# Gimbal-mounted twin rotor test rig

**Who needs it and why**
- A university control laboratory. Students measure and control two propellers that share one line and turn opposite ways.
- In free flight a bad controller ends in a crash. The rig must let the pair tilt and swivel but never leave the bench.

**What it must do**
- Carry two 8 x 4.5 inch propellers (203 mm), one of each hand, on the lab's 2212 motors: 1,000 rpm per volt, 12 A peak, 3.17 mm shaft, four M3 threads on a 16 x 19 mm cross.
- Usual speed 6,800 rpm. Flat out: 170 W at 11.1 V for 3 minutes.
- Tilt: driven, at least 50° each way from upright, 300°/s, with a hard limit.
- Swivel: endless, up to 180°/s, turned only by the difference between the rotors' torques. It can be held still for tilt-only tests. Heading resolved to 0.1°.
- Connect to a computer by USB.

**Safety**
- One stop button, outside the moving parts' reach, disables rotors and tilt without relying on software or radio.
- At least 10 mm between blades and fixed parts. No loose lead can reach a blade.
- Survive a 20 N push in any direction at the centre of the rotor pair.

**Limits**
- Moving parts stay within a 400 mm circle and 500 mm above the bench.
- No more than 2.5 kg, so that one person can carry it between rooms.
- Indoor bench, 15 to 30 °C. It may be fixed down with M6 bolts.
- One damaged side of the frame can be replaced with hand tools.

**Volume and cost**
- Two rigs a year.
- Parts and outside work: no more than €700 a rig.

**Design reasoning**

**What the rotors and a careless elbow ask for**

- Current flat out: 170 W / 11.1 V = 15.3 A. Energy: 170 W x 0.05 h = 8.5 Wh.
- Swivel torque: 1,000 rpm per volt means 0.0095 N m per amp, so one motor at 12 A gives at most 0.11 N m. Drag must be far below that.
- The 20 N push acts at the tilt axis, 331 mm above the bench: 6.6 N m. The rig's weight can't resist that, so it is bolted down.

**Keeping the blades inside the frame**

1. *A U-shaped yoke, not a full ring.* A ring would add a second bar across the air, above the upper rotor. The U leaves the top open and lets the rotor unit come out upward once one arm is off.

2. *Motors back to back on a tilting beam.* The rotor line crosses the tilt axis at mid-beam, with the propellers 68 mm above and below it. The blade tips sweep √(101.5² + 68²) = 122 mm round the tilt axis. The yoke's hub lies 168 mm below that axis, which leaves about 46 mm. The arms stand 240 mm apart inside, so the tips pass them by 18.5 mm, and the lead clips by about 15 mm.

3. *A yoke in four pieces.* The beam with its stub shafts is 266.5 mm long and can't enter a one-piece U of 240 mm. Two clamp halves therefore hold two separate arms, and the near arm slides on last. Each arm is held by two M3 bolts through a half lap, so a damaged one is replaced alone.

4. *Printed PETG, 50 x 7 mm.* A bent aluminium strip 3 mm thick would weigh about the same, but its hub and bearing bosses would be extra machined pieces, which the €700 doesn't favour. Moulding needs tools that two rigs a year can't repay. PETG keeps its shape to a higher temperature than PLA, which matters near motors. The weakest section is a single 3.5 mm layer at the lap's two bolt holes: 10 N per arm x 115 mm / (43.2 x 3.5² / 6) = 13 MPa, against about 45 MPa at yield.

**Fifteen amps on something that never stops turning**

5. *The battery rides on the beam.* A capsule slip ring carries 2 A a way. Sending 15.3 A through one would take eight ways out and eight back, with their drag. A three-cell 1 Ah pack holds 11.1 Wh, and the need is 8.5 Wh. The pack lies in one end of the beam and the control board stands behind the other. The computer reaches the beam by radio from the base. A six-way ring then carries only the servo's supply and signal and the stop circuit, at 0.01 N m of drag.

**Driving the tilt without bending the servo**

6. *A micro servo, one to one on the tilt axis.* It gives 0.1 N m lasting, 0.31 N m stalled and 500°/s. A belt stage would add pieces and play. The worst steady load is gyroscopic, with one rotor stopped and the other at 9,000 rpm, at 180°/s of swivel and 55° of tilt: 2.9 x 10⁻⁵ kg m² x 942 x 3.14 x sin 55° = 0.07 N m. The inertia takes the propeller as a 7.5 g rod, 203 mm long, plus the motor's bell and magnets. I allow 0.02 N m more for imbalance, which is to be measured: the sum comes close to the 0.1 N m lasting. Under those 0.09 N m a servo rated 380°/s would slow to 380 x (1 - 0.09 / 0.31) = 270°/s, short of the 300°/s asked; this one keeps 355°/s. Where the slower one stalls at 1.2 A, it takes about 1.2 x 500 / 380 = 1.6 A, within the slip ring's 2 A.

7. *An Oldham coupling between servo and beam.* A rigid horn would put the arms' flexing into the servo's bearings. A bronze disc slides on the far stub's tang one way and on the horn's lugs the other, so the servo carries torque only.

8. *The beam ties the arms together.* Each stub holds its 608 bearing between a collar and a circlip. A pin in the near stub meets the ends of a recess at 60°, 5° beyond the working range.

**A swivel that the rotors can turn**

9. *Two 6805 bearings, 35 mm apart, on a hollow aluminium post.* The push gives 20 N x 234.5 mm / 35 mm = 134 N of couple, and 154 N on the upper bearing with the push itself, against a static rating of about 2.6 kN. The 25 mm bore leaves room for the leads. Shielded bearings are used, because rubbing seals would take most of the yaw torque.

10. *A magnetic ring encoder of 16,384 steps*, 0.022° each, sits on the post's nose.

11. *A notched collar and a pawl hold the swivel* every 45°. The tooth's load passes within 2 mm of the pawl's pivot, so it hardly pushes the pawl open. A ball plunger keeps the lock at either end of its throw.

**Stopping without software**

12. *One button, two contacts.* One breaks the servo's supply. The other is in the gate circuit of the rotors' cut-off, so an unplugged or broken lead also stops them. The button stands on the bench on a 2 m lead.

13. *The leads on the beam are cut to length, and most are tied* to anchors that are part of the prints. The stop circuit's lead crosses the tilt joint in a bow of set length. Below its clips on the near arm, though, about 165 mm of it lies free to the post's mouth, where 60 + 90 = 150 mm reaches a blade: it needs a tie on the near yoke half. The servo's lead has two ties, one on the far arm above the lap and one on the yoke. With the yoke's alone, 195 mm would be free, where 180 mm reaches a blade. As drawn, 93 mm is free from box to arm, where the shortest way past a blade is 78 + 27 = 105 mm, and 99 mm from arm to yoke, where it is 39 + 68 = 107 mm. That holds only while the plug between the two ties stays together. Pulled apart, it leaves ends of about 39 and 60 mm, where 28 and 52 mm reach a blade. A shrink sleeve over the joined plug and its leads must keep it shut.

**Making two a year**

- Printed PETG: base shell, sensor bridge, lock lever, yoke halves, arms, flange, servo cradle and box, beam halves. Bearing seats are bored and pin seats reamed after printing. The yoke halves' bore and pads are milled.
- Laser-cut: the 5 mm steel base plate, the lock pawl from the same sheet, and two 3 mm aluminium motor plates.
- Turned: aluminium post and post ring; steel stubs, lock spindle and servo horn.
- Milled: the bronze coupling disc.
- Two-layer FR4: base board and control board.
- Bought: motors, propellers, collet adapters, 20 A controllers, battery, servo, encoder, slip ring, inertial sensor, stop station, ball plunger, bearings, plugs and fasteners.

**Order of assembly and service**

1. Fit inserts, yaw bearings, stop socket and lock to the shell.
2. Push the post in from below with its encoder ring. Add the post ring and key pin.
3. Set the encoder reader against a shim from below, raise the slip ring on its bridge, plug in the base board and close the floor.
4. Clamp the yoke halves on the post and bolt on the far arm.
5. Fit the inertial sensor, stubs and control board to the beam's rear half, and wind the board's rubber bands while the beam is open. Close the beam, then add motors, controllers and battery.
6. Enter the far stub, slide on the near arm, bolt it, and fit its circlip and flange.
7. Add the far circlip, coupling disc, servo cradle and box. Lay and tie the leads.
8. Plug in the stop station, test directions and stop, and fit the propellers last.

To change the pack, part both power plugs, roll off two rubber bands and push it up through a finger hole.

**Check against the brief**

- Propellers and motor pattern: met.
- 6,800 rpm: to be tested.
- 170 W for 3 minutes: met on capacity, 8.5 of 11.1 Wh; heating to be tested.
- Tilt range: met, 55° each way, hard stop at 60°.
- 300°/s: met on the servo's rating, 500 x (1 - 0.09 / 0.31) = 355°/s at the worst load; to be tested under load.
- Swivel: endless and lockable, met; 180°/s to be tested.
- Heading: met, 0.022° steps.
- USB: met, at the base.
- Stop button: met by the circuit; to be tested on each rig.
- Blade gap: met at rest, about 15 mm. Reach of pulled leads: missed by the stop circuit's, with 165 mm free where 150 mm reaches a blade, and by the servo's. Whole, the servo's has 93 and 99 mm free where 105 and 107 mm reach a blade, but its plug can part and leave ends of 39 and 60 mm where 28 and 52 mm do. The plug needs a shrink sleeve, and the stop circuit's lead a tie; all leads to be tested.
- 20 N: 13 MPa at the yoke's laps; whole rig to be tested.
- Size: met, about 335 mm circle and 455 mm high.
- Mass: to be weighed against 2.5 kg; whether that covers the screen too is to be asked of the buyer.
- Bench: met, four 6.6 mm holes for M6 bolts. 15 to 30 °C: to be tested with the motors hot.
- Replaceable side: met, if the spare arm is stocked with its bearing and inserts already in.
- €700: not costed. The printed frame, hobby-grade units and shared steel sheet serve it.

Trade-offs I accept:

- The coupling has about 0.6° of play each way, so the beam carries its own inertial sensor.
- The printed arms are springy. How much of the blade gap a 20 N push takes up is still to be worked out.
- The lower rotor works in the wake of the beam and the upper rotor.
- The tilt has no brake; once stopped, only the servo's friction holds it. Whether that outweighs the imbalance and the rotors' run-down stays open until measured; if not, a brake is needed.

A guard round the propellers: missed. The bench needs a screen. Each rig must come with one of steel mesh all round and above, which lets the rotors' air out, carried separately, whose door switch opens both stop circuits. Its wire is to be worked out, the rotors' run-down is to be timed against a hand at the door, and its cost counts towards the €700.

The model that follows still lacks the screen, the sleeve on the servo's plug and the tie on the stop circuit's lead. All three hold up its release.

design.py (build123d, millimetres) builds the pieces and their assembly, and ends with product, the parts list, where each made piece names the folder of its shop programs. Its other words: bodies: what moves as one, the first standing still; joins: how the copies of a body hold; joints: a tree, each at 0 in the pose drawn; after: joints that move first; holds_by: the pair that keeps a setting, or hand, or load; stops: copies that meet at the end of a range; followers: pushed along until they touch; cables: drawn only; order: each copy with the way it comes from, and how far; show: about six seconds of the product at work; stands: false if it is held, hung or bolted down; mounted: what a wall, door or bench holds; in_place: wound, tied or threaded where it sits; yearly: how many are made in a year; spec: the ratings, loads, sizes and flows of such a product; drives: what moves each axis; tolerances: datums, sizes and fits that matter, by piece. Part 1 of 4:

FILE: design.py
"""Coaxial twin-rotor test rig: a tilting beam in a U-shaped yoke that swivels on a base."""
import math

from build123d import *


UP = (Align.CENTER, Align.CENTER, Align.MIN)
DOWN = (Align.CENTER, Align.CENTER, Align.MAX)


def polar(radius, degrees):
    return radius * math.cos(math.radians(degrees)), radius * math.sin(math.radians(degrees))


def both(points):
    """Each point and its mirror image across the first coordinate."""
    return [(side * x, *rest) for x, *rest in points for side in (1, -1)]


BASE_TURN = -14  # the base, against the yoke
TILT = 23  # the rotor line, from upright
TILT_RANGE = 55
TILT_STOP = 60
UPPER_BLADES, LOWER_BLADES = 90, 40  # from the beam's length

# Fasteners
M3, M3_PITCH, M3_CORE = 3, 0.5, 2.5
M3_CLEAR, M2_CLEAR = 3.4, 2.4
M3_INSERT, M2_INSERT, INSERT_L = 4, 3, 4
INSERT_HOLE_L = 6
WASHER_T, WASHER_SEAT = 0.5, 7.6
M3_SINK = 6.8
SEAT_PRESS, LEAD_IN = 0.08, 0.4  # bearing seats are this much under size, and have this chamfer
RING_PRESS, RING_SLIDE, PILOT_PLAY = 0.01, 0.02, 0.3  # shafts in inner rings, and the flange on its outer ring
BASE_SPACER_L, CONTROL_SPACER_L = 6, 10  # the upper motor's leads lie behind the control board, clear of its pins
BOARD_T = 1.6

# Base: x across, y along it, z from the bench
BASE_TOP = 100  # height
BASE_FAR, BASE_FAR_HALF, BASE_FAR_R = 77, 46.5, 20
BASE_NEAR, BASE_NEAR_HALF, BASE_NEAR_R = -72, 21.5, 10
BASE_WALL, BASE_ROOF = 3, 4
PLATE_T = 5
BENCH_HOLES, BENCH_HOLE_D, BENCH_EAR = [(58, 50), (42, -46)], 6.6, 22
SHELL_SCREWS, SHELL_BOSS_D = both([(36, 56), (14, -62)]), 10
RECESS_AT, RECESS_D, RECESS_DEEP = (21, 48), 24, 9
YAW_BORE, YAW_OD, YAW_W, YAW_SPAN = 25, 37, 7, 35  # 6805 bearings
YAW_LOW, YAW_SEAT = BASE_TOP - YAW_W - YAW_SPAN, YAW_OD - SEAT_PRESS
TUBE_OD, TUBE_ID = 45, 34
DECK_TOP, DECK_T, DECK_R, DECK_PLAY = 26.5, 5, 23, 0.3  # sensor bridge
BRIDGE_SCREWS, BRIDGE_EAR_D, PILLAR_D = both([(27, 8)]), 8, 9
BRIDGE_HOLE = 3.8  # with its screws slack, the slip ring's rotor centres the bridge on the post
SLIP_D, SLIP_L, SLIP_FLANGE_D, SLIP_FLANGE_T, SLIP_PCD = 22, 16.7, 44.5, 2.4, 35
SLIP_ROTOR_D, SLIP_ROTOR_L, SLEEVE = 7.8, 8.9, (10.5, 7.5, 6)
ENCODER_D, ENCODER_RIM, ENCODER_HUB, ENCODER_L, ENCODER_GAP = 40.7, 10, 27, 18, 0.5
READER_L, READER_W, READER_T, READER_PITCH, READER_SCREW, READER_SINK = 35, 25, 10, 28, 17, 3.2
READER_SLOT, READER_SLEEVE = 2, (6.9, 4)  # with the floor off, the reader is slid against a shim on the ring and screwed tight from below
READER_FACE = ENCODER_D / 2 + ENCODER_GAP
READER_SCREWS = both([(READER_PITCH / 2, -READER_FACE - READER_SCREW)])
BASE_BOARD, BASE_BOARD_Y = (58, 49), 48.5
BASE_BOARD_HOLES = both([(25, 20.5), (25, -20.5)])
BASE_BOARD_Z, PLATE_THREADS = PLATE_T + BASE_SPACER_L, [(x, y + BASE_BOARD_Y) for x, y in BASE_BOARD_HOLES]
USB_X, JACK_X, PORT_Z, USB_PORT, JACK_PORT = -11, 10, 19, (14, 10), 11
SERVO_SOCKET, ENCODER_SOCKET, STOP_SOCKET, LOOP_SOCKET = (20, -12.5), (7, -12.5), (6, -20), (16, -20)  # on the base board

# Emergency stop: a station on the bench, out of the rig's reach, whose lead plugs into the base's far wall
STATION_AT, STATION_W, STATION_H, STATION_SEAM, STATION_WALL, STATION_R = (90, 250), 68, 53, 27, 2.5, 5
STATION_HOLES, STATION_HOLE_D, LID_SCREW_PITCH, STOP_MOUNT_D = (40, 54), 4.5, 55, 22
STOP_COLLAR, STOP_STEM_D, STOP_HEAD, STOP_RISE, STOP_TRAVEL, STOP_BLOCK = (29.5, 11), 18, (40, 19), 39, 5, (10, 30, 35)
GLAND_D, GLAND_THREAD_L, GLAND_FLATS, GLAND_HEX_H, GLAND_H, STOP_LEAD_D = 20, 8, 25, 6.5, 27, 7  # M20 x 1.5
GX_AT, GX_HOLE, GX_PANEL, GX_SEAT_D = (-6, 42), 16.2, 2, 22  # GX16-4
GX_THREAD, GX_FRONT, GX_BACK, GX_FLANGE, GX_BORE, GX_NUT = 16, 11.5, 7.5, (19, 2.5), 13.2, (18, 2)
GX_PCD, GX_PIN_D, GX_CUP_L, GX_PLUG_AT, GX_PLUG_L, GX_SLEEVE_D, GX_BODY_D, GX_RING = 7.6, 1.5, 4.5, 1, 39, 12.9, 17, (19, 3.5, 14)

# Post, from its lower end
POST_FOOT, POST_L = 30, 127
NOSE_D, NOSE_BORE, POST_BORE, POST_BORE_L, POST_MOUTH = 15, 8.5, 16, 84, 1
SLEEVE_SEAT_D, SLEEVE_SEAT_L, SLEEVE_LEAD_IN = 10.4, 6.5, 0.6  # its shoulder backs the sleeve as the slip ring's rotor goes in
ENCODER_AT, ENCODER_SEAT_D, NOSE_FLAT, NOSE_FLAT_L = 19.5, 20, 7, 10  # one set screw bears on the flat, so that the index keeps its heading
KEY_D, KEY_L, KEY_HOLE, KEY_SLOT = 4, 40, 4.05, (4.2, 5)  # the key pin clocks the yoke on the post and keeps it from lifting off
COLLAR_D, COLLAR_AT, COLLAR_T = 38, 21.5, 5
NOTCHES, NOTCH_W, NOTCH_R = 8, 5, 14.5
SHOULDER_D, POST_RELIEF_D, POST_GRIP_D = 28, 24.6, 24.9
RING_D, RING_H, RING_GAP, RING_BORE, RING_EDGE, RING_BREAK = 47, 4, 0.5, 25, 2, 0.3

# Swivel lock
LEVER_HEADING, LOCK_THROW, LOCK_CENTRE = -22, 16, 7  # past its dead centre the plunger drives the pawl on, and into the next notch
LEVER_HUB_D, LEVER_HUB_TOP, LEVER_W, LEVER_T, LEVER_OFFSET = 21, 1, 12, 4.5, 3
LEVER_CLEAR, LEVER_REACH, LEVER_DROP, LEVER_RIB_W, LEVER_RIB_H = 1, 21, 9, 5, 2.5
SPINDLE_D, PAWL_FLAT, SPINDLE_GRIP, LEVER_BORE, LEVER_PIN_HOLE = 8, 3, 9, 8.2, 3.05
GUIDE_D, GUIDE_BORE, GUIDE_GAP = 18, 8.1, 0.4
PAWL_Z, PAWL_T, PAWL_W, PAWL_HUB_D, PAWL_END = POST_FOOT + COLLAR_AT, PLATE_T, 8, 21, 4
PAWL_DRAW = 0.4  # the spindle ends short of the pawl's face, so that the screw clamps the pawl
PLUNGER_D, PLUNGER_L, PLUNGER_SLOT, BALL_D, BALL_STROKE, PLUNGER_INSERT, PLUNGER_BOSS = 8, 16, (1.2, 1.5), 4.5, 1.5, (9, 12), 15
PLUNGER_Y, PLUNGER_Z = BASE_FAR - PLUNGER_L, PAWL_Z + PAWL_T / 2
CAM_R, CAM_TIP, CAM_ANGLE = 11.8, 0.8, 35  # the pawl's nose pushes the ball in by 1.1; 0.19 N m hold the lock shut and 0.16 open
TOOTH_R, TOOTH_W, TOOTH_TIP = 17, 4.7, 2
PAWL_REACH = math.sqrt(math.hypot(*RECESS_AT) ** 2 - TOOTH_R**2)  # tangent to the collar, so that the load passes through the pivot
PAWL_FACE = TOOTH_R - math.sqrt((COLLAR_D / 2) ** 2 - (NOTCH_W / 2) ** 2)
NOTCH_HEADING = math.degrees(math.atan2(RECESS_AT[1], RECESS_AT[0]) + math.atan2(PAWL_REACH, TOOTH_R))
PAWL_HEADING = NOTCH_HEADING + 90 - LOCK_THROW
PAWL_REST_AT, PAWL_REST_D = 24, 8
CAM_HEADING = 90 - PAWL_HEADING - LOCK_CENTRE
CAM_ASIDE = polar(CAM_R, LOCK_CENTRE)
BALL_Y = RECESS_AT[1] + CAM_ASIDE[0] + math.sqrt((CAM_TIP + BALL_D / 2) ** 2 - CAM_ASIDE[1] ** 2)
BALL_IN = BALL_Y - BALL_D / 2 + BALL_STROKE - PLUNGER_Y
SPINDLE_BREAK, SPINDLE_THREAD_L, SPINDLE_DRILL_L = 0.4, 8, 10
PAWL_REST = (Location(RECESS_AT, PAWL_HEADING) * Pos(PAWL_REST_AT, PAWL_FACE - PAWL_W - PAWL_REST_D / 2)).position
SPINDLE_L = BASE_TOP - RECESS_DEEP + SPINDLE_GRIP - PAWL_Z - PAWL_DRAW

# Yoke: x along the tilt axis, z from the centre of the U
AXIS_Z = BASE_TOP + 231
ARM_RISE = 65
BAND_R, BAND_T, BAND_W, ARM_EDGE = 120, 7, 50, 0.8
BAND_OUT, LAP_R = BAND_R + BAND_T, BAND_R + BAND_T / 2
LAP_FROM, LAP_TO, LAP_PLAY, LAP_ROUND, SPLICE_ANGLE, SPLICE_PITCH, SPOT = 18, 30, 0.1, 1, 24, 22, 0.2
HUB_D, HUB_TOP, HUB_FOOT = 37, ARM_RISE - 168, BASE_TOP + RING_H - AXIS_Z + ARM_RISE
CLAMP_GAP, EAR_T, EAR_HALF, EAR_H, EAR_BOLT_Y, EAR_BOLT_IN = 1, 7, 30.5, 51, 25.5, 7.5
# Four bolts draw the yoke's halves together across the gap, and so onto the post, until the pads round the bolts meet.
CLAMP_PAD_D, CLAMP_DRAW = 8, 0.1  # each ear bends no further than this
CLAMP_BOLTS = both([(EAR_BOLT_Y, HUB_TOP - EAR_BOLT_IN), (EAR_BOLT_Y, HUB_TOP - EAR_H + EAR_BOLT_IN)])
RIB_T, HUB_BLEND = 7, 4
GUSSET = [(HUB_D / 2 - 2, HUB_FOOT), (HUB_D / 2, HUB_FOOT), (48, -126), (64, -117), (60, -109), (HUB_D / 2 - 2, -122)]
TIE_ANGLE, ARM_TIE_ANGLE, TIE_TAIL = 50, 8, 40
KEY_AT = AXIS_Z - ARM_RISE - LAP_R - POST_FOOT
LOOP_D, LOOP_Y, LOOP_R, LOOP_CLIP, LOOP_CLIP_MOUTH = 2.2, 20.5, BAND_R - 1.4, (4, 5, 5), 1.7  # the stop loop's lead, in clips inside the near arm
LOOP_CLIPS = [Rot(0, 12, 0), Pos(0, 0, LOOP_CLIP[2] / 2)]

# Pivots
TILT_BORE, TILT_OD, TILT_W, LIP_D = 8, 22, 7, 18.5  # 608 bearings
TILT_SEAT, NEAR_SEAT_DEEP, FAR_SEAT_DEEP, ARM_INSERT_HOLE_L = TILT_OD - SEAT_PRESS, 5.5, 14, 5.5
FLANGE_D, FLANGE_T, FLANGE_PCD, FLANGE_SCREWS, FLANGE_SINK_D, FLANGE_SINK = 37, 3.5, 30, 6, 4.2, 2
BOSS_D, NEAR_BOSS_BORE, NEAR_BOSS_H, FAR_LIP_T, STOP_R, STOP_DEEP = 32, 12.5, 7, 1.2, 13.4, 5.5
FAR_BOSS_H = FAR_SEAT_DEEP + FAR_LIP_T - BAND_T
STUB_IN, SHANK_D, STUB_COLLAR_D, STUB_END_X = 11, 7, 11, 142
CROSS_PIN_D, CROSS_PIN_IN, CROSS_PIN_L, STOP_PIN_D, STOP_PIN_AT, STOP_PIN_L = 3, 7, 20, 4, 5, 18
PIN_PRESS, PIN_SOCKET, PIN_SOCKET_L = 0.02, 2.95, 11  # reamed: tight in the stubs and in the beam
SHANK_SEAT = SHANK_D - SEAT_PRESS  # the beam's end blocks squeeze the shanks by this much as they meet
CLIP_GROOVE_D, CLIP_GROOVE_W, CLIP_T, CLIP_LAND = 7.6, 0.9, 0.8, 0.6  # DIN 471, 8 mm

# Micro servo: z along its output, from the underside of its ears
SERVO_L, SERVO_W, SERVO_EARS, SERVO_EAR_T, SERVO_PITCH = 22.8, 12.2, 32.3, 2.5, 27.8
SERVO_UP, SERVO_DOWN, SERVO_AXIS, SERVO_COLLAR_D, SERVO_COLLAR_H = 6.8, 15.9, 6.1, 11.6, 4
SERVO_MID = SERVO_AXIS - SERVO_L / 2
SPLINE_D, SPLINE_ROOT_D, SPLINE_TEETH, SPLINE_L, SPLINE_THREAD_L = 4.8, 4.3, 21, 3, 4.2
EAR_SCREW_L, EAR_PILOT_D, EAR_PILOT_L = 9.5, 1.9, 8
SPLINE_TOP = SERVO_UP + SERVO_COLLAR_H + SPLINE_L
SERVO_SCREWS = [SERVO_MID + side * SERVO_PITCH / 2 for side in (1, -1)]

# Oldham coupling: a greased bronze disc slides on the far stub's tang and, across that, on the horn's two lugs, so that the servo carries torque only
DISC_D, DISC_T, DISC_BREAK, DISC_FLOAT, DISC_PLAY, FLANK_BAND = 17, 3, 0.3, 0.25, 0.05, 0.012
WINDOW_W, WINDOW_L = 4, 12  # closed at both ends: on the tang, the disc stays within 0.8 of the axis
LUG_SLOT_W, LUG_SLOT_FROM = 3, 3.75
TANG_W, TANG_L = WINDOW_W - DISC_PLAY, DISC_T
LUG_W, LUG_FROM, LUG_L, LUG_LEAD = LUG_SLOT_W - DISC_PLAY, 5.8, 3.2, 0.6  # the lugs find their slots from 0.9 aside, or 6 degrees round
HORN_AT, HORN_WEB, HORN_SINK, HORN_RELIEF, HORN_MOUTH_D = SERVO_UP + SERVO_COLLAR_H + 0.3, 0.8, (4.4, 0.5), (5.2, 0.5), 5
HORN_FACE = SPLINE_TOP + HORN_WEB + HORN_SINK[1]

# Pivot box and its cradle: z outward from the far arm, y up from the tilt axis
BOX_W, BOX_H, BOX_L, BOX_MID = 32, 37.5, 30.5, -5.5
BOX_WALL, BOX_END, BOX_PLAY = 1.8, 1.25, 0.25
BOX_SCREW_Y, BOX_SCREW_Z = -2.5, 16.5
BOX_NOTCH, BOX_NOTCH_Y = (7, 11, 5.5), -7.5
CRADLE_FOOT, CRADLE_SCREWS, CRADLE_STEP = 2, both([(10, -17)]), 8
SPIGOT_D, SPIGOT_BORE, SPIGOT_L, HORN_ROOM = TILT_SEAT - 0.2, 19.2, FAR_SEAT_DEEP - TILT_W - 0.3, 3
SERVO_SEAT = BOX_L - BOX_END - BOX_PLAY - SERVO_DOWN
WING_W, WING_L, WING_TOP = 7, 12, 21

# Beam: x along the tilt axis, z along the rotor line
BEAM_HALF, BEAM_W, BEAM_H, BEAM_END_H, BEAM_FLAT = 111, 28, 34, 19, 22
BEAM_WALL, BEAM_RIM, END_BLOCK, BULKHEAD = 2.8, 2.4, 13, (10, 20)
BEAM_BOLTS = both([(106.5, 6.4), (106.5, -6.4)])
TRUSS_BAYS, STRUT = [(-45, -23), (-71, -48), (-97, -74)], 3
SLOT_ENDS = [((61, 6.3), 2.4), ((96, 4.6), 1.2)]
BATTERY, BATTERY_X = (72, 22, 26), -57.5
BAY_FROM, BAY_TO, BAY_W = END_BLOCK - BEAM_HALF, -BULKHEAD[1], 24  # room for a longer or swollen pack, and for its leads
BAY_WALL, BAY_CORNER_R, BAY_FLOOR_R = (BEAM_W - BAY_W) / 2, 3, 6
BAY_FLOOR, BAY_FLOOR_END, FINGER_HOLE, BAY_PAD, BAY_PADS = -10, -88, 16, (18, 20, 1), (-78, -34)
BATTERY_Z = BAY_FLOOR + BAY_PAD[2]
RODS, ROD_L = both([(15, 10.5), (15, -10.5)]), 50
MOTOR_PLATE, MOTOR_PLATE_R, MOTOR_RELIEF = (38, BEAM_W, 3), 3, 7
MOTOR_Z = BEAM_H / 2 + MOTOR_PLATE[2]
ESC, ESC_Z, FRONT_ESC_X, REAR_ESC_X, ESC_CAP, ESC_PADS = (55, 21, 7), -1, 21.5, 3.5, (7, 15), 7
TIE_X, TIE_W, TIE_T = 23, 2.5, 1
BATTERY_BANDS, BOARD_BANDS, RUBBER_W, RUBBER_T = (-85, -69), (47, 81), 1.6, 1.2
CONTROL_BOARD, CONTROL_BOARD_X, CONTROL_BOARD_HOLES, BOARD_PARTS_H = (66, 46), 66, both([(27, 0)]), 9
CONTROL_BOARD_Y = BEAM_W / 2 + CONTROL_SPACER_L
BATTERY_PADS, FRONT_ESC_PADS, REAR_ESC_PADS = [(28.5, 18.5), (28.5, 9)], [(9.5, 19), (9.5, 7.5)], [(3.5, 19), (3.5, 7.5)]  # plus, minus
BATTERY_PAD_HOLE, ESC_PAD_HOLE = 3, 2.15  # for 2.5 and 1.5 mm2 wire
FRONT_ESC_SOCKET, REAR_ESC_SOCKET, IMU_SOCKET, CUT_OFF_SOCKET = (-26, -18.5), (-26, -11), (-26, 18.5), (-27.5, 7.5)
BULLET_D, BULLET_L = 4.6, 20
IMU, IMU_X, FOAM_T, IMU_HATCH, IMU_WAY_X, IMU_WAY = (21, 16, 1.6), 64, 3, 24, 81, (8, 12)

# Leads, and their grips: nylon ties, drawn tight into the insulation, on anchors that are part of the prints
SLEEVED, POWER, PHASE, SIGNAL = 3.6, 2.6, 2.2, 1.3
TIE_BITE, TIE_HEAD, TIE_WINDOW, TIE_SLOT, TIE_NECK = 0.1, (4.5, 4.5, 3.6), (2.8, 2.4), (3.2, 1.5), 1
TIE_BAR, THROTTLE_GRIP_X, BOARD_GRIP_X = 4, -21, 89.5  # a slot across an edge of the beam leaves a bar for the tie
PLUG_AT, PLUG_RISE, PLUG_SLEEVE, PLUG_GRIP_AT = (-101, -13, 19.5), 41, (9.5, 11.2, 6.2), 8.5
FINGER_L, FINGER_W, FINGER_T = 12.5, 8, 4  # it carries the rig's half of the battery plug, and so takes the tug of unplugging
LOOM_EAR_AT, LOOM_EAR_SLOPE, LOOM_EAR_W, LOOM_EAR_ROOT, LOOM_EAR_BAR = (-26, BEAM_W / 2, 28), 15, 8, 16, 5
PHASE_TAB_AT, PHASE_TAB = (77, -BEAM_W / 2, -16), (7, BEAM_WALL, 6)
SADDLE = (8, 4, 3.5)  # one at each end of the stop loop's bow; both slope, and so aim the bow clear of the beam
BEAM_SADDLE_X, BEAM_SADDLE_IN, BEAM_SADDLE_OFF, BEAM_SADDLE_SLOPE, BEAM_SADDLE_FOOT = 102, 5, 2, 45, 7.5
ARM_SADDLE_AT, ARM_SADDLE_SLOPE = (BAND_R, 16, ARM_RISE - 43), 30

# Motor, from its mounting face
MOTOR_D, MOTOR_L, MOTOR_BASE_H, BELL_FROM, BELL_TO = 28, 30, 7, 7.5, 24.5
MOTOR_HOLES = both([(8, 0)]) + [(0, 9.5), (0, -9.5)]  # the 16 x 19 cross of 22 mm motors
MOTOR_THREAD_L, MOTOR_TUBE_D, MOTOR_TUBE_TOP = 4, 9, 23
STATOR_D, STACK_FROM, STACK_L, TEETH, POLES = 22, 9.5, 12, 12, 14
SHAFT_D, SHAFT_L, MOTOR_BEARING_D, MOTOR_BEARING_W, MOTOR_BEARING_AT = 3.17, 43, 6.35, 2.8, (2, 20.2)
FLUX_RING_ID, MAGNET_T = 26, 1.7
SPOKES, SPOKE_W, BELL_HUB_D, BELL_VENT_D = 5, 3, 10, 24.6

# Propeller and its collet adapter, from the collet's foot
COLLET_AT, COLLET_L, COLLET_FOOT_D, COLLET_NECK_D, COLLET_CONE_L = 33.5, 31.5, 8.4, 6, 9
COLLET_BORE_L, COLLET_SLIT, COLLET_SLIT_L, STUD_D, STUD_THREAD_L = 10.5, 0.6, 8, 5, 16
CONE_AT, CONE_D, CONE_L, CONE_FLANGE_D, CONE_FLANGE_T = 0.5, 11, 10, 15, 3
CONE_SLOPE = (COLLET_FOOT_D - COLLET_NECK_D) / COLLET_CONE_L
PROP_HUB_D, PROP_HUB_T, PROP_BORE = 15.5, 8, 5.1
PROP_AT = COLLET_AT + CONE_AT + CONE_L + PROP_HUB_T / 2
BLADE = [(5, 9.5, 4.5, 26), (12, 11.5, 3.4, 33), (22, 16, 2.5, 36), (35, 19.5, 2.1, 28), (50, 20, 1.8, 20),
         (65, 18, 1.5, 16), (80, 14.5, 1.2, 13), (92, 10, 1, 11), (101.5, 4, 0.7, 10)]  # radius, chord, thickness, angle
AEROFOIL = [(-0.5, -0.15), (-0.2, 0.35), (0.15, 0.58), (0.4, 0.35), (0.5, -0.05), (0.4, -0.38), (0.15, -0.42), (-0.2, -0.35), (-0.5, -0.4)]


def beam_half_height(x):
    return BEAM_H / 2 - (BEAM_H - BEAM_END_H) / 2 * max(abs(x) - BEAM_FLAT, 0) / (BEAM_HALF - BEAM_FLAT)


def beam_edge(x, side, up):
    """A place on one of the beam's four long edges: x runs along it, y points out of the side, and z out of the top or the bottom."""
    rise = beam_half_height(x + 0.5) - beam_half_height(x - 0.5)
    return Plane((x, side * BEAM_W / 2, up * beam_half_height(x)), x_dir=(side * up, 0, side * rise), z_dir=(-rise, 0, up)).location


# At each grip, x runs along the leads
PLUG_SEAT = Plane(PLUG_AT, x_dir=(0, *polar(1, PLUG_RISE)), z_dir=(1, 0, 0)).location
LOOM_GRIP = Location(LOOM_EAR_AT, (0, LOOM_EAR_SLOPE, 0))
THROTTLE_GRIP = beam_edge(THROTTLE_GRIP_X, -1, -1)
LOWER_PHASE_GRIP = Plane(PHASE_TAB_AT, x_dir=(0, 0, -1), z_dir=(-1, 0, 0)).location
UPPER_PHASE_GRIP, SIGNAL_GRIP = beam_edge(BOARD_GRIP_X, 1, 1), beam_edge(BOARD_GRIP_X, 1, -1)
BEAM_SADDLE = beam_edge(BEAM_SADDLE_X, 1, -1) * Location((0, -BEAM_SADDLE_IN, BEAM_SADDLE_OFF), 90) * Rot(0, BEAM_SADDLE_SLOPE, 0)
ARM_SADDLE = Plane(ARM_SADDLE_AT, x_dir=(0, *polar(1, 180 - ARM_SADDLE_SLOPE)), z_dir=(-1, 0, 0)).location


def tie_slot():
    """Its cutter, at a place on an edge of the beam."""
    with BuildPart() as slot:
        with Locations(Rot(-45, 0, 0) * Pos(0, 0, -TIE_BAR / math.sqrt(2))):
            Box(TIE_SLOT[0], 3 * TIE_BAR, TIE_SLOT[1], align=DOWN)
    return slot.part


def tie_saddle(foot=1):
    """The lead lies on it, and the tie goes through its tunnel. Its foot is sunk in the face that it stands on."""
    long, wide, high = SADDLE
    with BuildPart() as saddle:
        with BuildSketch(Plane.XZ) as side:
            with Locations((0, high)):
                Rectangle(long, high + foot, align=(Align.CENTER, Align.MAX))
            fillet(side.vertices().group_by(Axis.Y)[-1], 1.5)
            Rectangle(*TIE_SLOT, mode=Mode.SUBTRACT, align=(Align.CENTER, Align.MIN))
        extrude(amount=wide / 2, both=True)
    return saddle.part


def spline_outline():
    return [polar((SPLINE_D, SPLINE_ROOT_D)[k % 2] / 2, 180 * k / SPLINE_TEETH) for k in range(2 * SPLINE_TEETH)]


def turned(profile):
    """A solid of revolution about z from (radius, z) corners."""
    with BuildPart() as piece:
        with BuildSketch(Plane.XZ):
            Polygon(*profile, align=None)
        revolve(axis=Axis.Z)
    return piece.part


def tube(outside, bore, length):
    with BuildPart() as piece:
        Cylinder(outside / 2, length, align=UP)
        Cylinder(bore / 2, length, align=UP, mode=Mode.SUBTRACT)
    return piece.part


# Base


def base_outline(inset=0):
    with BuildSketch() as outline:
        Polygon((BASE_NEAR_HALF, BASE_NEAR), (BASE_FAR_HALF, BASE_FAR), (-BASE_FAR_HALF, BASE_FAR), (-BASE_NEAR_HALF, BASE_NEAR), align=None)
        fillet(outline.vertices().group_by(Axis.Y)[-1], BASE_FAR_R)
        fillet(outline.vertices().group_by(Axis.Y)[0], BASE_NEAR_R)
        if inset:
            offset(amount=-inset)
    return outline.sketch


def base_half_width(y):
    return BASE_NEAR_HALF + (BASE_FAR_HALF - BASE_NEAR_HALF) * (y - BASE_NEAR) / (BASE_FAR - BASE_NEAR)


def make_base_plate():
    with BuildPart() as plate:
        with BuildSketch():
            add(base_outline())
            for x, y in BENCH_HOLES:
                with Locations((0, y)):
                    SlotCenterToCenter(2 * x, BENCH_EAR)
            with Locations(*both(BENCH_HOLES)):
                Circle(BENCH_HOLE_D / 2, mode=Mode.SUBTRACT)
            with Locations(*PLATE_THREADS):
                Circle(M3 / 2, mode=Mode.SUBTRACT)
        extrude(amount=PLATE_T)
        with Locations(*[Location((x, y, 0), (180, 0, 0)) for x, y in SHELL_SCREWS]):
            CounterSinkHole(M3_CLEAR / 2, M3_SINK / 2, counter_sink_angle=90)
    return plate.part


def make_base_shell():
    with BuildPart() as shell:
        extrude(Plane.XY.offset(PLATE_T) * base_outline(), amount=BASE_TOP - PLATE_T)
        chamfer(shell.edges().group_by(Axis.Z)[-1], 1)
        extrude(Plane.XY.offset(PLATE_T) * base_outline(BASE_WALL), amount=BASE_TOP - BASE_ROOF - PLATE_T, mode=Mode.SUBTRACT)
        roof = Plane.XY.offset(BASE_TOP - 1)
        with BuildSketch(roof):  # screw columns
            with Locations(*SHELL_SCREWS):
                Circle(SHELL_BOSS_D / 2)
        extrude(amount=PLATE_T - roof.origin.Z)
        with BuildSketch(roof):  # bearing tube, with ribs to each side wall and to the lock's guide and pillar
            Circle(TUBE_OD / 2)
            Rectangle(BASE_FAR_HALF + BASE_NEAR_HALF - BASE_WALL, BASE_WALL)
            for a, b in (((0, 0), RECESS_AT), (RECESS_AT, PAWL_REST), (PAWL_REST, (0, 0))):
                SlotArc(Edge.make_line(a, b), BASE_WALL)
        extrude(amount=YAW_LOW - roof.origin.Z)
        with BuildSketch(roof):  # cups under the two recesses
            with Locations(*both([RECESS_AT])):
                Circle(RECESS_D / 2 + BASE_WALL)
        extrude(amount=-RECESS_DEEP - BASE_WALL + 1)
        with BuildSketch(roof):  # guide of the lock spindle
            with Locations(RECESS_AT):
                Circle(GUIDE_D / 2)
        extrude(amount=PAWL_Z + PAWL_T + GUIDE_GAP - roof.origin.Z)
        with BuildSketch(roof):  # the open pawl rests against this pillar
            with Locations(PAWL_REST):
                Circle(PAWL_REST_D / 2)
        extrude(amount=PAWL_Z - roof.origin.Z)
        with BuildSketch(roof):  # boss of the lock's plunger
            with Locations((RECESS_AT[0], BASE_FAR - BASE_WALL / 2)):
                Rectangle(PLUNGER_BOSS, PLUNGER_L - BASE_WALL, align=(Align.CENTER, Align.MAX))
        extrude(amount=PLUNGER_Z - PLUNGER_BOSS / 2 - roof.origin.Z)
        for places, foot in ((READER_SCREWS, POST_FOOT + ENCODER_AT), (BRIDGE_SCREWS, DECK_TOP)):  # reader and bridge hang on pillars, webbed to the side walls
            with BuildSketch(roof):
                for x, y in places:
                    SlotArc(Edge.make_line((x, y), (math.copysign(base_half_width(y) - BASE_WALL, x), y)), BASE_WALL)
                with Locations(*places):
                    Circle(PILLAR_D / 2)
            extrude(amount=foot - roof.origin.Z)
            with Locations(*[(x, y, foot) for x, y in places]):
                Cylinder(M3_INSERT / 2, INSERT_HOLE_L, align=UP, mode=Mode.SUBTRACT)
        with Locations((0, 0, BASE_TOP)):
            CounterBoreHole(TUBE_ID / 2, YAW_SEAT / 2, YAW_W, depth=BASE_TOP - YAW_LOW)
            with Locations(*both([RECESS_AT])):
                Hole(RECESS_D / 2, RECESS_DEEP)
            with Locations(RECESS_AT):
                Hole(GUIDE_BORE / 2, BASE_TOP - PAWL_Z)
        with Locations(Location((RECESS_AT[0], BASE_FAR, PLUNGER_Z), (-90, 0, 0))):
            Hole(PLUNGER_INSERT[0] / 2, PLUNGER_L)
        with Locations((0, 0, YAW_LOW)):
            Cylinder(YAW_SEAT / 2, YAW_W, align=UP, mode=Mode.SUBTRACT)
        mouths = shell.edges().filter_by(GeomType.CIRCLE).filter_by(lambda e: abs(e.radius - YAW_SEAT / 2) < 0.01).sort_by(Axis.Z)
        chamfer([mouths[0], mouths[-1]], LEAD_IN)
        with Locations(*[(x, y, PLATE_T) for x, y in SHELL_SCREWS]):
            Cylinder(M3_INSERT / 2, INSERT_HOLE_L, align=UP, mode=Mode.SUBTRACT)
        with BuildSketch(Plane.XZ.offset(-BASE_FAR)):  # ports of the base board
            with Locations((USB_X, PORT_Z)):
                RectangleRounded(*USB_PORT, 2)
            with Locations((JACK_X, PORT_Z)):
                Circle(JACK_PORT / 2)
            with Locations(GX_AT):  # and the stop lead's socket
                Circle(GX_HOLE / 2)
        extrude(amount=BASE_WALL, mode=Mode.SUBTRACT)
        with BuildSketch(Plane.XZ.offset(GX_PANEL - BASE_FAR)):
            with Locations(GX_AT):
                Circle(GX_SEAT_D / 2)
        extrude(amount=BASE_WALL - GX_PANEL, mode=Mode.SUBTRACT)
    return shell.part


def make_sensor_bridge():
    with BuildPart() as bridge:
        with BuildSketch(Plane.XY.offset(DECK_TOP)):
            Circle(DECK_R)
            SlotArc(Edge.make_line(*BRIDGE_SCREWS), BRIDGE_EAR_D)
            Circle((SLIP_D + DECK_PLAY) / 2, mode=Mode.SUBTRACT)
            with Locations(*BRIDGE_SCREWS):
                Circle(BRIDGE_HOLE / 2, mode=Mode.SUBTRACT)
            with PolarLocations(SLIP_PCD / 2, 3, start_angle=90):
                Circle(M3_INSERT / 2, mode=Mode.SUBTRACT)
        extrude(amount=-DECK_T)
    return bridge.part


def post_profile():
    """The post's outside, (radius, z) from its foot upward."""
    low, high = YAW_LOW - POST_FOOT, BASE_TOP - YAW_W - POST_FOOT
    nose, tight, sliding, relief, grip = NOSE_D / 2, (YAW_BORE + RING_PRESS) / 2, (YAW_BORE - RING_SLIDE) / 2, POST_RELIEF_D / 2, POST_GRIP_D / 2
    return [(nose - 0.5, 0), (nose, 0.5), (nose, ENCODER_AT), (ENCODER_SEAT_D / 2, ENCODER_AT), (ENCODER_SEAT_D / 2, COLLAR_AT), (COLLAR_D / 2, COLLAR_AT), (COLLAR_D / 2, COLLAR_AT + COLLAR_T),
            (SHOULDER_D / 2, COLLAR_AT + COLLAR_T), (SHOULDER_D / 2, low), (tight, low), (tight, low + YAW_W), (relief, low + YAW_W + 1),
            (relief, high - 1), (sliding, high), (sliding, high + YAW_W), (grip, high + YAW_W + 0.5), (grip, POST_L - 1), (grip - 0.6, POST_L)]


def make_post():
    with BuildPart() as post:
        add(turned([(NOSE_BORE / 2, 0), *post_profile(), (POST_BORE / 2 + POST_MOUTH, POST_L), (POST_BORE / 2, POST_L - POST_MOUTH), (POST_BORE / 2, POST_L - POST_BORE_L),
                    (NOSE_BORE / 2, POST_L - POST_BORE_L - (POST_BORE - NOSE_BORE) / 2 * math.tan(math.radians(20)))]))
        with BuildSketch(Plane.XY.offset(COLLAR_AT)):
            with PolarLocations(NOTCH_R + 5, NOTCHES, start_angle=NOTCH_HEADING):  # the yoke locks square to the base, and every 45 degrees from there
                SlotOverall(10, NOTCH_W)
        extrude(amount=COLLAR_T, mode=Mode.SUBTRACT)
        Cylinder(SLEEVE_SEAT_D / 2, SLEEVE_SEAT_L, align=UP, mode=Mode.SUBTRACT)
        Cone(SLEEVE_SEAT_D / 2 + SLEEVE_LEAD_IN, SLEEVE_SEAT_D / 2, SLEEVE_LEAD_IN, align=UP, mode=Mode.SUBTRACT)
        with Locations((NOSE_FLAT, 0)):
            Box(NOSE_D, NOSE_D, NOSE_FLAT_L, align=(Align.MIN, Align.CENTER, Align.MIN), mode=Mode.SUBTRACT)
        with Locations(Location((0, 0, KEY_AT), (0, 90, 0))):
            Cylinder(KEY_HOLE / 2, KEY_L, mode=Mode.SUBTRACT)
    return post.part


def make_post_ring():
    with BuildPart() as ring:
        with Locations((0, 0, RING_GAP)):
            Cylinder(RING_D / 2, RING_H - RING_GAP, align=UP)
        fillet(ring.edges().sort_by(Axis.Z)[-1], RING_EDGE)
        Cylinder(SHOULDER_D / 2, RING_GAP, align=UP)  # bears on the inner ring only
        Cylinder(RING_BORE / 2, RING_H, align=UP, mode=Mode.SUBTRACT)
        chamfer([e for e in ring.edges().filter_by(GeomType.CIRCLE) if abs(e.radius - RING_BORE / 2) < 0.01], RING_BREAK)
    return ring.part


def lever_side(thick):
    """The lever's outline from the side: over the base's edge, and down its wall."""
    top, bend, back = LEVER_CLEAR + thick, (LEVER_REACH, LEVER_CLEAR - LEVER_DROP), 3 - LEVER_HUB_D / 2
    with BuildSketch(Plane.XZ.offset(-LEVER_OFFSET)) as side:
        with BuildLine():
            Line((bend[0] + LEVER_DROP + thick, bend[1]), (bend[0] + LEVER_DROP, bend[1]))
            CenterArc(bend, LEVER_DROP, 0, 90)
            Line((LEVER_REACH, LEVER_CLEAR), (back, LEVER_CLEAR))
            RadiusArc((back, LEVER_CLEAR), (back + 2 * thick, top), 2.5 * thick)
            Line((back + 2 * thick, top), (LEVER_REACH, top))
            CenterArc(bend, LEVER_DROP + thick, 0, 90)
        make_face()
    return side.sketch


def make_lock_lever():
    with BuildPart() as lever:
        extrude(lever_side(LEVER_T), amount=LEVER_W / 2, both=True)
        extrude(lever_side(LEVER_T + LEVER_RIB_H), amount=LEVER_RIB_W / 2, both=True)
        with Locations((0, 0, -RECESS_DEEP)):
            Cylinder(LEVER_HUB_D / 2, RECESS_DEEP + LEVER_HUB_TOP + LEVER_CLEAR, align=UP)
            Cylinder(LEVER_BORE / 2, SPINDLE_GRIP, align=UP, mode=Mode.SUBTRACT)
        with Locations(Rot(0, 0, PAWL_HEADING - LEVER_HEADING) * Location((0, 0, SPINDLE_GRIP / 2 - RECESS_DEEP), (0, 90, 0))):  # for the cross pin
            Cylinder(LEVER_PIN_HOLE / 2, LEVER_HUB_D, mode=Mode.SUBTRACT)
    return lever.part


def make_lock_spindle():
    with BuildPart() as spindle:
        Cylinder(SPINDLE_D / 2, SPINDLE_L, align=UP)
        chamfer(spindle.edges().filter_by(GeomType.CIRCLE), SPINDLE_BREAK)
        with Locations((PAWL_FLAT, 0)):
            Box(SPINDLE_D, SPINDLE_D, PAWL_T - PAWL_DRAW, align=(Align.MIN, Align.CENTER, Align.MIN), mode=Mode.SUBTRACT)
        with Locations(Location((0, 0, SPINDLE_L - SPINDLE_GRIP / 2), (0, 90, 0))):
            Cylinder((CROSS_PIN_D - PIN_PRESS) / 2, SPINDLE_D, mode=Mode.SUBTRACT)
        Cylinder(M3 / 2, SPINDLE_THREAD_L, align=UP, mode=Mode.SUBTRACT)
        Cylinder(M3_CORE / 2, SPINDLE_DRILL_L, align=UP, mode=Mode.SUBTRACT)
    return spindle.part


def make_lock_pawl():
    apex = CAM_R + CAM_TIP / math.sin(math.radians(CAM_ANGLE))
    with BuildSketch() as nose:
        Polygon((apex, 0), *[Vector(apex, 0) + polar(PAWL_W, 180 + side * CAM_ANGLE) for side in (-1, 1)], align=None)
        fillet(nose.vertices().sort_by(Axis.X)[-1], CAM_TIP)
    with BuildSketch() as seat:  # on the spindle's flat
        Circle(GUIDE_BORE / 2)
        with Locations((PAWL_FLAT + (GUIDE_BORE - SPINDLE_D) / 2, 0)):
            Rectangle(SPINDLE_D, SPINDLE_D, align=(Align.MIN, Align.CENTER), mode=Mode.SUBTRACT)
    with BuildPart() as pawl:
        with BuildSketch() as flat:
            with Locations((0, PAWL_FACE)):
                Rectangle(PAWL_REACH + PAWL_END, PAWL_W, align=(Align.MIN, Align.MAX))
            fillet(flat.vertices().group_by(Axis.X)[-1], 1)
            Circle(PAWL_HUB_D / 2)
            add(nose.sketch, rotation=CAM_HEADING)
            with Locations((PAWL_REACH, TOOTH_TIP - PAWL_W / 2)):
                SlotOverall(PAWL_W, TOOTH_W, rotation=90)
            add(seat.sketch, mode=Mode.SUBTRACT)
        extrude(amount=PAWL_T)
    return pawl.part


def bare_board(size, holes):
    with BuildPart() as board:
        with BuildSketch():
            RectangleRounded(*size, 2)
            with Locations(*holes):
                Circle(1.6, mode=Mode.SUBTRACT)
        extrude(amount=BOARD_T)
    return board.part


def make_base_board():
    return bare_board(BASE_BOARD, BASE_BOARD_HOLES)


def make_control_board():
    with BuildPart() as board:
        add(bare_board(CONTROL_BOARD, CONTROL_BOARD_HOLES))
        for pads, diameter in ((BATTERY_PADS, BATTERY_PAD_HOLE), (FRONT_ESC_PADS + REAR_ESC_PADS, ESC_PAD_HOLE)):
            with Locations(*pads):
                Hole(diameter / 2)
    return board.part


# Yoke


def band_sector(inner, outer, start, end):
    """Part of the U's curve, between two angles below the level of its centre."""
    with BuildSketch() as sector:
        with BuildLine():
            for radius in (inner, outer):
                CenterArc((0, 0), radius, -end, end - start)
            for angle in (start, end):
                Line(polar(inner, -angle), polar(outer, -angle))
        make_face()
    return sector.sketch


def splice_bolts(radius):
    """Places on the splice at that radius, with z pointing outward."""
    return [Rot(0, 90 + SPLICE_ANGLE, 0) * Pos(0, side * SPLICE_PITCH / 2, radius) for side in (1, -1)]


def make_yoke_half():
    with BuildPart() as half:
        with BuildSketch(Plane.XZ) as side:
            add(band_sector(BAND_R, BAND_OUT, LAP_TO + LAP_PLAY, 90))
            add(band_sector(BAND_R, LAP_R, LAP_FROM + LAP_PLAY, LAP_TO + LAP_PLAY))
            fillet(side.vertices().sort_by(Axis.Y)[-2:], LAP_ROUND)
        extrude(amount=BAND_W / 2, both=True)
        with BuildSketch(Plane.XZ):  # rib above the band, gusset below it
            Circle(LAP_R)
            with Locations((0, HUB_TOP)):
                Rectangle(BAND_R, BAND_R, align=(Align.MIN, Align.MAX), mode=Mode.INTERSECT)
            Polygon(*GUSSET, align=None)
        extrude(amount=RIB_T / 2, both=True)
        for size, deep in (((2 * EAR_T + CLAMP_GAP, 2 * EAR_HALF), EAR_H), ((HUB_D + 4 * HUB_BLEND, RIB_T), HUB_TOP + LAP_R)):  # ears and rib blend into the hub
            with BuildSketch(Plane.XY.offset(HUB_TOP)) as plan:
                Circle(HUB_D / 2)
                Rectangle(*size)
                fillet([v for v in plan.vertices() if math.hypot(v.X, v.Y) < HUB_D / 2 + 0.01 and abs(v.Y) > 0.01], HUB_BLEND)
            extrude(amount=-deep)
        with Locations((0, 0, HUB_TOP)):
            Cylinder(HUB_D / 2, HUB_TOP - HUB_FOOT, align=DOWN)
            Cylinder(POST_GRIP_D / 2, HUB_TOP - HUB_FOOT, align=DOWN, mode=Mode.SUBTRACT)
        split(bisect_by=Plane.YZ.offset(CLAMP_GAP / 2))
        with Locations(*[Location((CLAMP_DRAW, y, z), (0, 90, 0)) for y, z in CLAMP_BOLTS]):
            Cylinder(CLAMP_PAD_D / 2, CLAMP_GAP, align=UP)
            Cylinder(M3_CLEAR / 2, EAR_T + CLAMP_GAP, align=UP, mode=Mode.SUBTRACT)
        with BuildSketch(Plane.YZ):  # the key pin's slot leaves room to take up the yaw bearings' end play
            with Locations((0, -LAP_R)):
                SlotOverall(KEY_SLOT[1], KEY_SLOT[0], rotation=90)
        extrude(amount=KEY_L / 2 + 0.5, mode=Mode.SUBTRACT)
        with Locations(*splice_bolts(BAND_R + SPOT)):
            Cylinder(WASHER_SEAT / 2, 2, align=DOWN, mode=Mode.SUBTRACT)
            Cylinder(M3_CLEAR / 2, BAND_T, align=UP, mode=Mode.SUBTRACT)
    return half.part


ARM_FACE = Plane((BAND_OUT, 0, ARM_RISE), x_dir=(0, 1, 0), z_dir=(1, 0, 0))


def arm_body(boss_h, boss_bore, seat_deep):
    """What both arms share: band, round top, half lap, boss and bearing seat."""
    with BuildPart() as arm:
        with BuildSketch(Plane.XZ):
            add(band_sector(BAND_R, BAND_OUT, 0, LAP_FROM))
            add(band_sector(LAP_R, BAND_OUT, LAP_FROM, LAP_TO))
            with Locations((BAND_R, 0)):
                Rectangle(BAND_T, ARM_RISE, align=Align.MIN)
        extrude(amount=BAND_W / 2, both=True)
        with Locations(ARM_FACE):
            Cylinder(BAND_W / 2, BAND_T, align=DOWN)
        rim = [edge for edge in arm.edges() if edge.length > BAND_W / 2 and (abs((edge @ 0.5).Y) > 1 or (edge @ 0.5).Z > ARM_RISE)]
        chamfer(rim, ARM_EDGE)
        fillet(arm.edges().filter_by(Axis.Y).sort_by(Axis.Z)[:2], LAP_ROUND)
        with Locations(ARM_FACE):
            Cylinder(BOSS_D / 2, BAND_T + boss_h, align=DOWN)
            Hole(boss_bore / 2, BAND_T + boss_h)
            Hole(LIP_D / 2, BAND_T)
            Hole(TILT_SEAT / 2, seat_deep)
            Cone(TILT_SEAT / 2, TILT_SEAT / 2 + LEAD_IN, LEAD_IN, align=DOWN, mode=Mode.SUBTRACT)
        with Locations(*splice_bolts(BAND_OUT - SPOT)):
            Cylinder(WASHER_SEAT / 2, 2, align=UP, mode=Mode.SUBTRACT)
            Cylinder(M3_CLEAR / 2, BAND_T, align=DOWN, mode=Mode.SUBTRACT)
    return arm.part


def make_near_arm():
    with BuildPart() as arm:
        add(arm_body(NEAR_BOSS_H, NEAR_BOSS_BORE, NEAR_SEAT_DEEP))
        with BuildSketch(ARM_FACE.offset(-BAND_T - NEAR_BOSS_H)):  # the stop pin swings in this recess
            apex = STOP_PIN_D / 2 / math.sin(math.radians(TILT_STOP))
            with Locations((0, apex)):
                Polygon((0, 0), polar(BOSS_D, -90 - TILT_STOP), polar(BOSS_D, -90), polar(BOSS_D, -90 + TILT_STOP), align=None)
            Circle(STOP_R, mode=Mode.INTERSECT)
        extrude(amount=STOP_DEEP, mode=Mode.SUBTRACT)
        with BuildSketch(ARM_FACE):
            with PolarLocations(FLANGE_PCD / 2, FLANGE_SCREWS, start_angle=90):
                Circle(M2_INSERT / 2)
        extrude(amount=-ARM_INSERT_HOLE_L, mode=Mode.SUBTRACT)
        with Locations(*[clip * Pos(LOOP_R, LOOP_Y) for clip in LOOP_CLIPS]):
            Box(*LOOP_CLIP)
            Cylinder(LOOP_D / 2 + 0.1, LOOP_CLIP[2], mode=Mode.SUBTRACT)
            Box(LOOP_CLIP[0], LOOP_CLIP_MOUTH, LOOP_CLIP[2], align=(Align.MAX, Align.CENTER, Align.CENTER), mode=Mode.SUBTRACT)
        with Locations(ARM_SADDLE):
            add(tie_saddle())
    return arm.part


def make_far_arm():
    with BuildPart() as arm:
        add(arm_body(FAR_BOSS_H, LIP_D, FAR_SEAT_DEEP))
        with BuildSketch(ARM_FACE):
            with Locations(*CRADLE_SCREWS):
                Circle(M3_INSERT / 2)
        extrude(amount=-ARM_INSERT_HOLE_L, mode=Mode.SUBTRACT)
    return arm.part


def make_pivot_flange():
    with BuildPart() as flange:
        Cylinder(FLANGE_D / 2, FLANGE_T, align=UP)
        chamfer(flange.edges().sort_by(Axis.Z)[-1], ARM_EDGE)
        Cylinder(LIP_D / 2, FLANGE_T, align=UP, mode=Mode.SUBTRACT)
        Cylinder((TILT_OD + PILOT_PLAY) / 2, TILT_W - NEAR_SEAT_DEEP + 0.1, align=UP, mode=Mode.SUBTRACT)  # pilots on the bearing
        with Locations((0, 0, FLANGE_T)):
            with PolarLocations(FLANGE_PCD / 2, FLANGE_SCREWS, start_angle=90):
                CounterBoreHole(M2_CLEAR / 2, FLANGE_SINK_D / 2, FLANGE_SINK)
    return flange.part


def make_servo_cradle():
    """Its spigot centres it in the far arm's bore, and keeps the bearing's outer ring in its seat."""
    wide, high, seat = BOX_W - 2 * (BOX_WALL + BOX_PLAY), BOX_H - 2 * (BOX_WALL + BOX_PLAY), SERVO_SEAT - SERVO_EAR_T
    with BuildPart() as cradle:
        with BuildSketch():
            with Locations((0, BOX_MID)):
                RectangleRounded(BOX_W, BOX_H, 1.5)
        extrude(amount=CRADLE_FOOT)
        with Locations((0, BOX_MID)):
            Box(wide, high, seat, align=UP)
        with Locations(*both([((wide - WING_W) / 2, BOX_SCREW_Y)])):
            Box(WING_W, WING_L, WING_TOP, align=UP)
        with Locations((0, SERVO_MID)):
            Box(SERVO_W + 0.5, SERVO_L + 0.5, seat, align=UP, mode=Mode.SUBTRACT)
        Cylinder(SPIGOT_D / 2, SPIGOT_L, align=DOWN)
        with Locations((0, 0, HORN_ROOM)):
            Cylinder(SPIGOT_BORE / 2, HORN_ROOM + SPIGOT_L, align=DOWN, mode=Mode.SUBTRACT)
        chamfer(cradle.edges().group_by(Axis.Z)[0], LEAD_IN)
        with Locations(*[(x, y, CRADLE_STEP) for x, y in CRADLE_SCREWS]):
            Box(9, 12, seat, align=UP, mode=Mode.SUBTRACT)
            Cylinder(M3_CLEAR / 2, CRADLE_STEP, align=DOWN, mode=Mode.SUBTRACT)
        with Locations(*[(0, y, seat) for y in SERVO_SCREWS]):
            Hole(EAR_PILOT_D / 2, EAR_PILOT_L)
        for side in (1, -1):
            with Locations(Location((side * wide / 2, BOX_SCREW_Y, BOX_SCREW_Z), (0, side * 90, 0))):
                Cylinder(M3_INSERT / 2, INSERT_L + 1, align=DOWN, mode=Mode.SUBTRACT)
    return cradle.part


def make_pivot_box():
    with BuildPart() as box:
        with BuildSketch(Plane.XY.offset(CRADLE_FOOT)):
            with Locations((0, BOX_MID)):
                RectangleRounded(BOX_W, BOX_H, 1.5)
        extrude(amount=BOX_L - CRADLE_FOOT)
        chamfer(box.edges().group_by(Axis.Z)[-1], 0.5)
        with Locations((0, BOX_MID)):
            Box(BOX_W - 2 * BOX_WALL, BOX_H - 2 * BOX_WALL, BOX_L - BOX_END, align=UP, mode=Mode.SUBTRACT)
        with Locations(Location((0, BOX_SCREW_Y, BOX_SCREW_Z), (0, 90, 0))):
            Cylinder(M3_CLEAR / 2, BOX_W, mode=Mode.SUBTRACT)
        with Locations((BOX_W / 2, BOX_NOTCH_Y, BOX_L)):  # the lead comes out here
            Box(*BOX_NOTCH, align=(Align.MAX, Align.CENTER, Align.MAX), mode=Mode.SUBTRACT)
    return box.part

# Beam


# A stub's collar and its end, from the beam's end face. Each holds its bearing between collar and circlip, so the beam ties the two arms together.
NEAR_STUB = (BAND_OUT - NEAR_SEAT_DEEP - BEAM_HALF, STUB_END_X - BEAM_HALF)
FAR_COLLAR = BAND_OUT - FAR_SEAT_DEEP - BEAM_HALF
FAR_STUB = (FAR_COLLAR, FAR_COLLAR + TILT_W + CLIP_GROOVE_W + CLIP_LAND + TANG_L)


def stub_profile(collar, end):
    """A stub shaft's outside, (radius, z) from its inner end."""
    shank, rim, journal = SHANK_D / 2, STUB_COLLAR_D / 2, (TILT_BORE - RING_SLIDE) / 2
    return [(shank - 0.5, -STUB_IN), (shank, 0.5 - STUB_IN), (shank, 0), (rim, 0), (rim, collar), (journal, collar), (journal, end - 0.3), (journal - 0.3, end)]


def stub_body(collar, end):
    with BuildPart() as stub:
        add(turned([(0, -STUB_IN), *stub_profile(collar, end), (0, end)]))
        with Locations(Location((0, 0, -CROSS_PIN_IN), (90, 0, 0))):
            Cylinder((CROSS_PIN_D - PIN_PRESS) / 2, SHANK_D, mode=Mode.SUBTRACT)
        with BuildSketch(Plane.XY.offset(collar + TILT_W)):
            Circle(TILT_BORE)
            Circle(CLIP_GROOVE_D / 2, mode=Mode.SUBTRACT)
        extrude(amount=CLIP_GROOVE_W, mode=Mode.SUBTRACT)
    return stub.part


def make_near_stub():
    with BuildPart() as stub:
        add(stub_body(*NEAR_STUB))
        with Locations(Location((0, 0, STOP_PIN_AT), (0, 90, 0))):
            Cylinder((STOP_PIN_D - PIN_PRESS) / 2, STUB_COLLAR_D, mode=Mode.SUBTRACT)
    return stub.part


def make_far_stub():
    with BuildPart() as stub:
        add(stub_body(*FAR_STUB))
        with BuildSketch(Plane.XZ):  # tang
            with Locations((0, FAR_STUB[1] - TANG_L)):
                Rectangle(2 * TILT_BORE, TANG_L, align=(Align.CENTER, Align.MIN))
                add(blade_section(TANG_W, TANG_L, DISC_BREAK), mode=Mode.SUBTRACT)
        extrude(amount=TILT_BORE, both=True, mode=Mode.SUBTRACT)
    return stub.part


def blade_section(wide, long, lead_in):
    """A tang or lug, seen along its flanks."""
    with BuildSketch() as section:
        Rectangle(wide, long, align=(Align.CENTER, Align.MIN))
        chamfer(section.vertices().group_by(Axis.Y)[-1], lead_in)
    return section.sketch


def make_coupling_disc():
    """Alike on both faces, so that it goes in either way round."""
    with BuildPart() as disc:
        with BuildSketch():
            Circle(DISC_D / 2)
            SlotOverall(WINDOW_L, WINDOW_W, rotation=90, mode=Mode.SUBTRACT)
            with PolarLocations(LUG_SLOT_FROM + DISC_D / 2, 2):
                SlotOverall(DISC_D, LUG_SLOT_W, mode=Mode.SUBTRACT)
        extrude(amount=DISC_T)
        chamfer(disc.edges().filter_by(Plane.XY), DISC_BREAK)
    return disc.part


def make_servo_horn():
    """z as on the servo. Its web seats on the spline's end."""
    with BuildPart() as horn:
        with BuildSketch(Plane.YZ):  # lugs
            with Locations((0, HORN_FACE)):
                add(blade_section(LUG_W, LUG_L, LUG_LEAD))
        extrude(amount=DISC_D / 2, both=True)
        with Locations((0, 0, HORN_FACE)):
            Box(2 * LUG_FROM, DISC_D, LUG_L, align=UP, mode=Mode.SUBTRACT)
            Cylinder(DISC_D / 2, LUG_L, align=UP, mode=Mode.INTERSECT)
            Cylinder(DISC_D / 2, HORN_FACE - HORN_AT, align=DOWN)
            CounterBoreHole(M2_CLEAR / 2, HORN_SINK[0] / 2, HORN_SINK[1])
        with BuildSketch(Plane.XY.offset(HORN_AT)):
            Polygon(*spline_outline(), align=None)
        extrude(amount=SPLINE_TOP - HORN_AT, mode=Mode.SUBTRACT)
        with Locations((0, 0, SPLINE_TOP)):  # room for the broach's chips
            Cylinder(HORN_RELIEF[0] / 2, HORN_RELIEF[1], align=DOWN, mode=Mode.SUBTRACT)
        with Locations((0, 0, HORN_AT)):
            Cone(HORN_MOUTH_D / 2, 0, HORN_MOUTH_D / 2, align=UP, mode=Mode.SUBTRACT)
    return horn.part


def beam_outline(inset=0):
    corners = [(x, beam_half_height(x) - inset) for x in (BEAM_HALF, BEAM_FLAT, -BEAM_FLAT, -BEAM_HALF)]
    with BuildSketch() as outline:
        Polygon(*corners, *[(x, -z) for x, z in reversed(corners)], align=None)
    return outline.sketch


def truss_windows():
    """Four windows to a bay, between its crossed struts."""
    with BuildSketch() as windows:
        for left, right in TRUSS_BAYS:
            corners = [(x, side * (beam_half_height(x) - STRUT - 0.5)) for x, side in ((left, -1), (right, -1), (right, 1), (left, 1))]
            Polygon(*corners, align=None)
            for a, b in (corners[::2], corners[1::2]):
                SlotArc(Edge.make_line(a, b), STRUT, mode=Mode.SUBTRACT)
    return windows.sketch


def beam_half(side):
    """The half on that side of the split: -1 the front, 1 the rear."""
    deep, room = -side * BEAM_W / 2, -side * (BEAM_W / 2 - BEAM_WALL)
    with BuildPart() as half:
        extrude(Plane.XZ * beam_outline(), amount=deep)
        with BuildSketch(Plane.XZ):
            add(beam_outline(BEAM_RIM))
            with Locations((BULKHEAD[1], 0)):
                Rectangle(BEAM_HALF - END_BLOCK - BULKHEAD[1], BEAM_H, align=(Align.MIN, Align.CENTER), mode=Mode.INTERSECT)
            Rectangle(2 * BULKHEAD[0], BEAM_H - 2 * BEAM_RIM)
        extrude(amount=room, mode=Mode.SUBTRACT)
        with BuildSketch(Plane.XY.offset(BAY_FLOOR)) as bay:  # battery bay; round corners brace its thin walls against the end block
            with Locations((BAY_FROM, 0)):
                Rectangle(BAY_TO - BAY_FROM, BAY_W, align=(Align.MIN, Align.CENTER))
            fillet(bay.vertices().group_by(Axis.X)[0], BAY_CORNER_R)
        extrude(amount=BEAM_H, mode=Mode.SUBTRACT)
        with BuildSketch(Plane.XY.offset(BAY_FLOOR)) as opening:  # the pack's leads go down past the end of the floor
            with Locations((BAY_FROM, 0)):
                Rectangle(BAY_FLOOR_END - BAY_FROM, BAY_W, align=(Align.MIN, Align.CENTER))
            fillet(opening.vertices().group_by(Axis.X)[-1], BAY_FLOOR_R)
            fillet(opening.vertices().group_by(Axis.X)[0], BAY_CORNER_R)
        extrude(amount=-BEAM_H, mode=Mode.SUBTRACT)
        with Locations((BATTERY_X, 0, BAY_FLOOR)):  # a finger pushes the pack out under its middle
            Cylinder(FINGER_HOLE / 2, BEAM_H, align=DOWN, mode=Mode.SUBTRACT)
        extrude(Plane.XZ * truss_windows(), amount=deep, mode=Mode.SUBTRACT)
        with BuildSketch(Plane.XZ):
            with Locations(*BEAM_BOLTS):
                Circle(M3_CLEAR / 2)
        extrude(amount=deep, mode=Mode.SUBTRACT)
        with Locations(*[(x, y) for x, y in RODS if y * side > 0]):
            Cylinder(M3_CLEAR / 2, BEAM_H, mode=Mode.SUBTRACT)
        for end in (1, -1):
            with Locations(Location((end * BEAM_HALF, 0, 0), (0, end * 90, 0))):
                Cylinder(SHANK_SEAT / 2, END_BLOCK, align=DOWN, mode=Mode.SUBTRACT)
                Cone(SHANK_SEAT / 2, SHANK_SEAT / 2 + LEAD_IN, LEAD_IN, align=DOWN, mode=Mode.SUBTRACT)
            with Locations(Location((end * (BEAM_HALF - CROSS_PIN_IN), 0, 0), (90, 0, 0))):
                Cylinder(PIN_SOCKET / 2, 2 * PIN_SOCKET_L, mode=Mode.SUBTRACT)
    return half.part
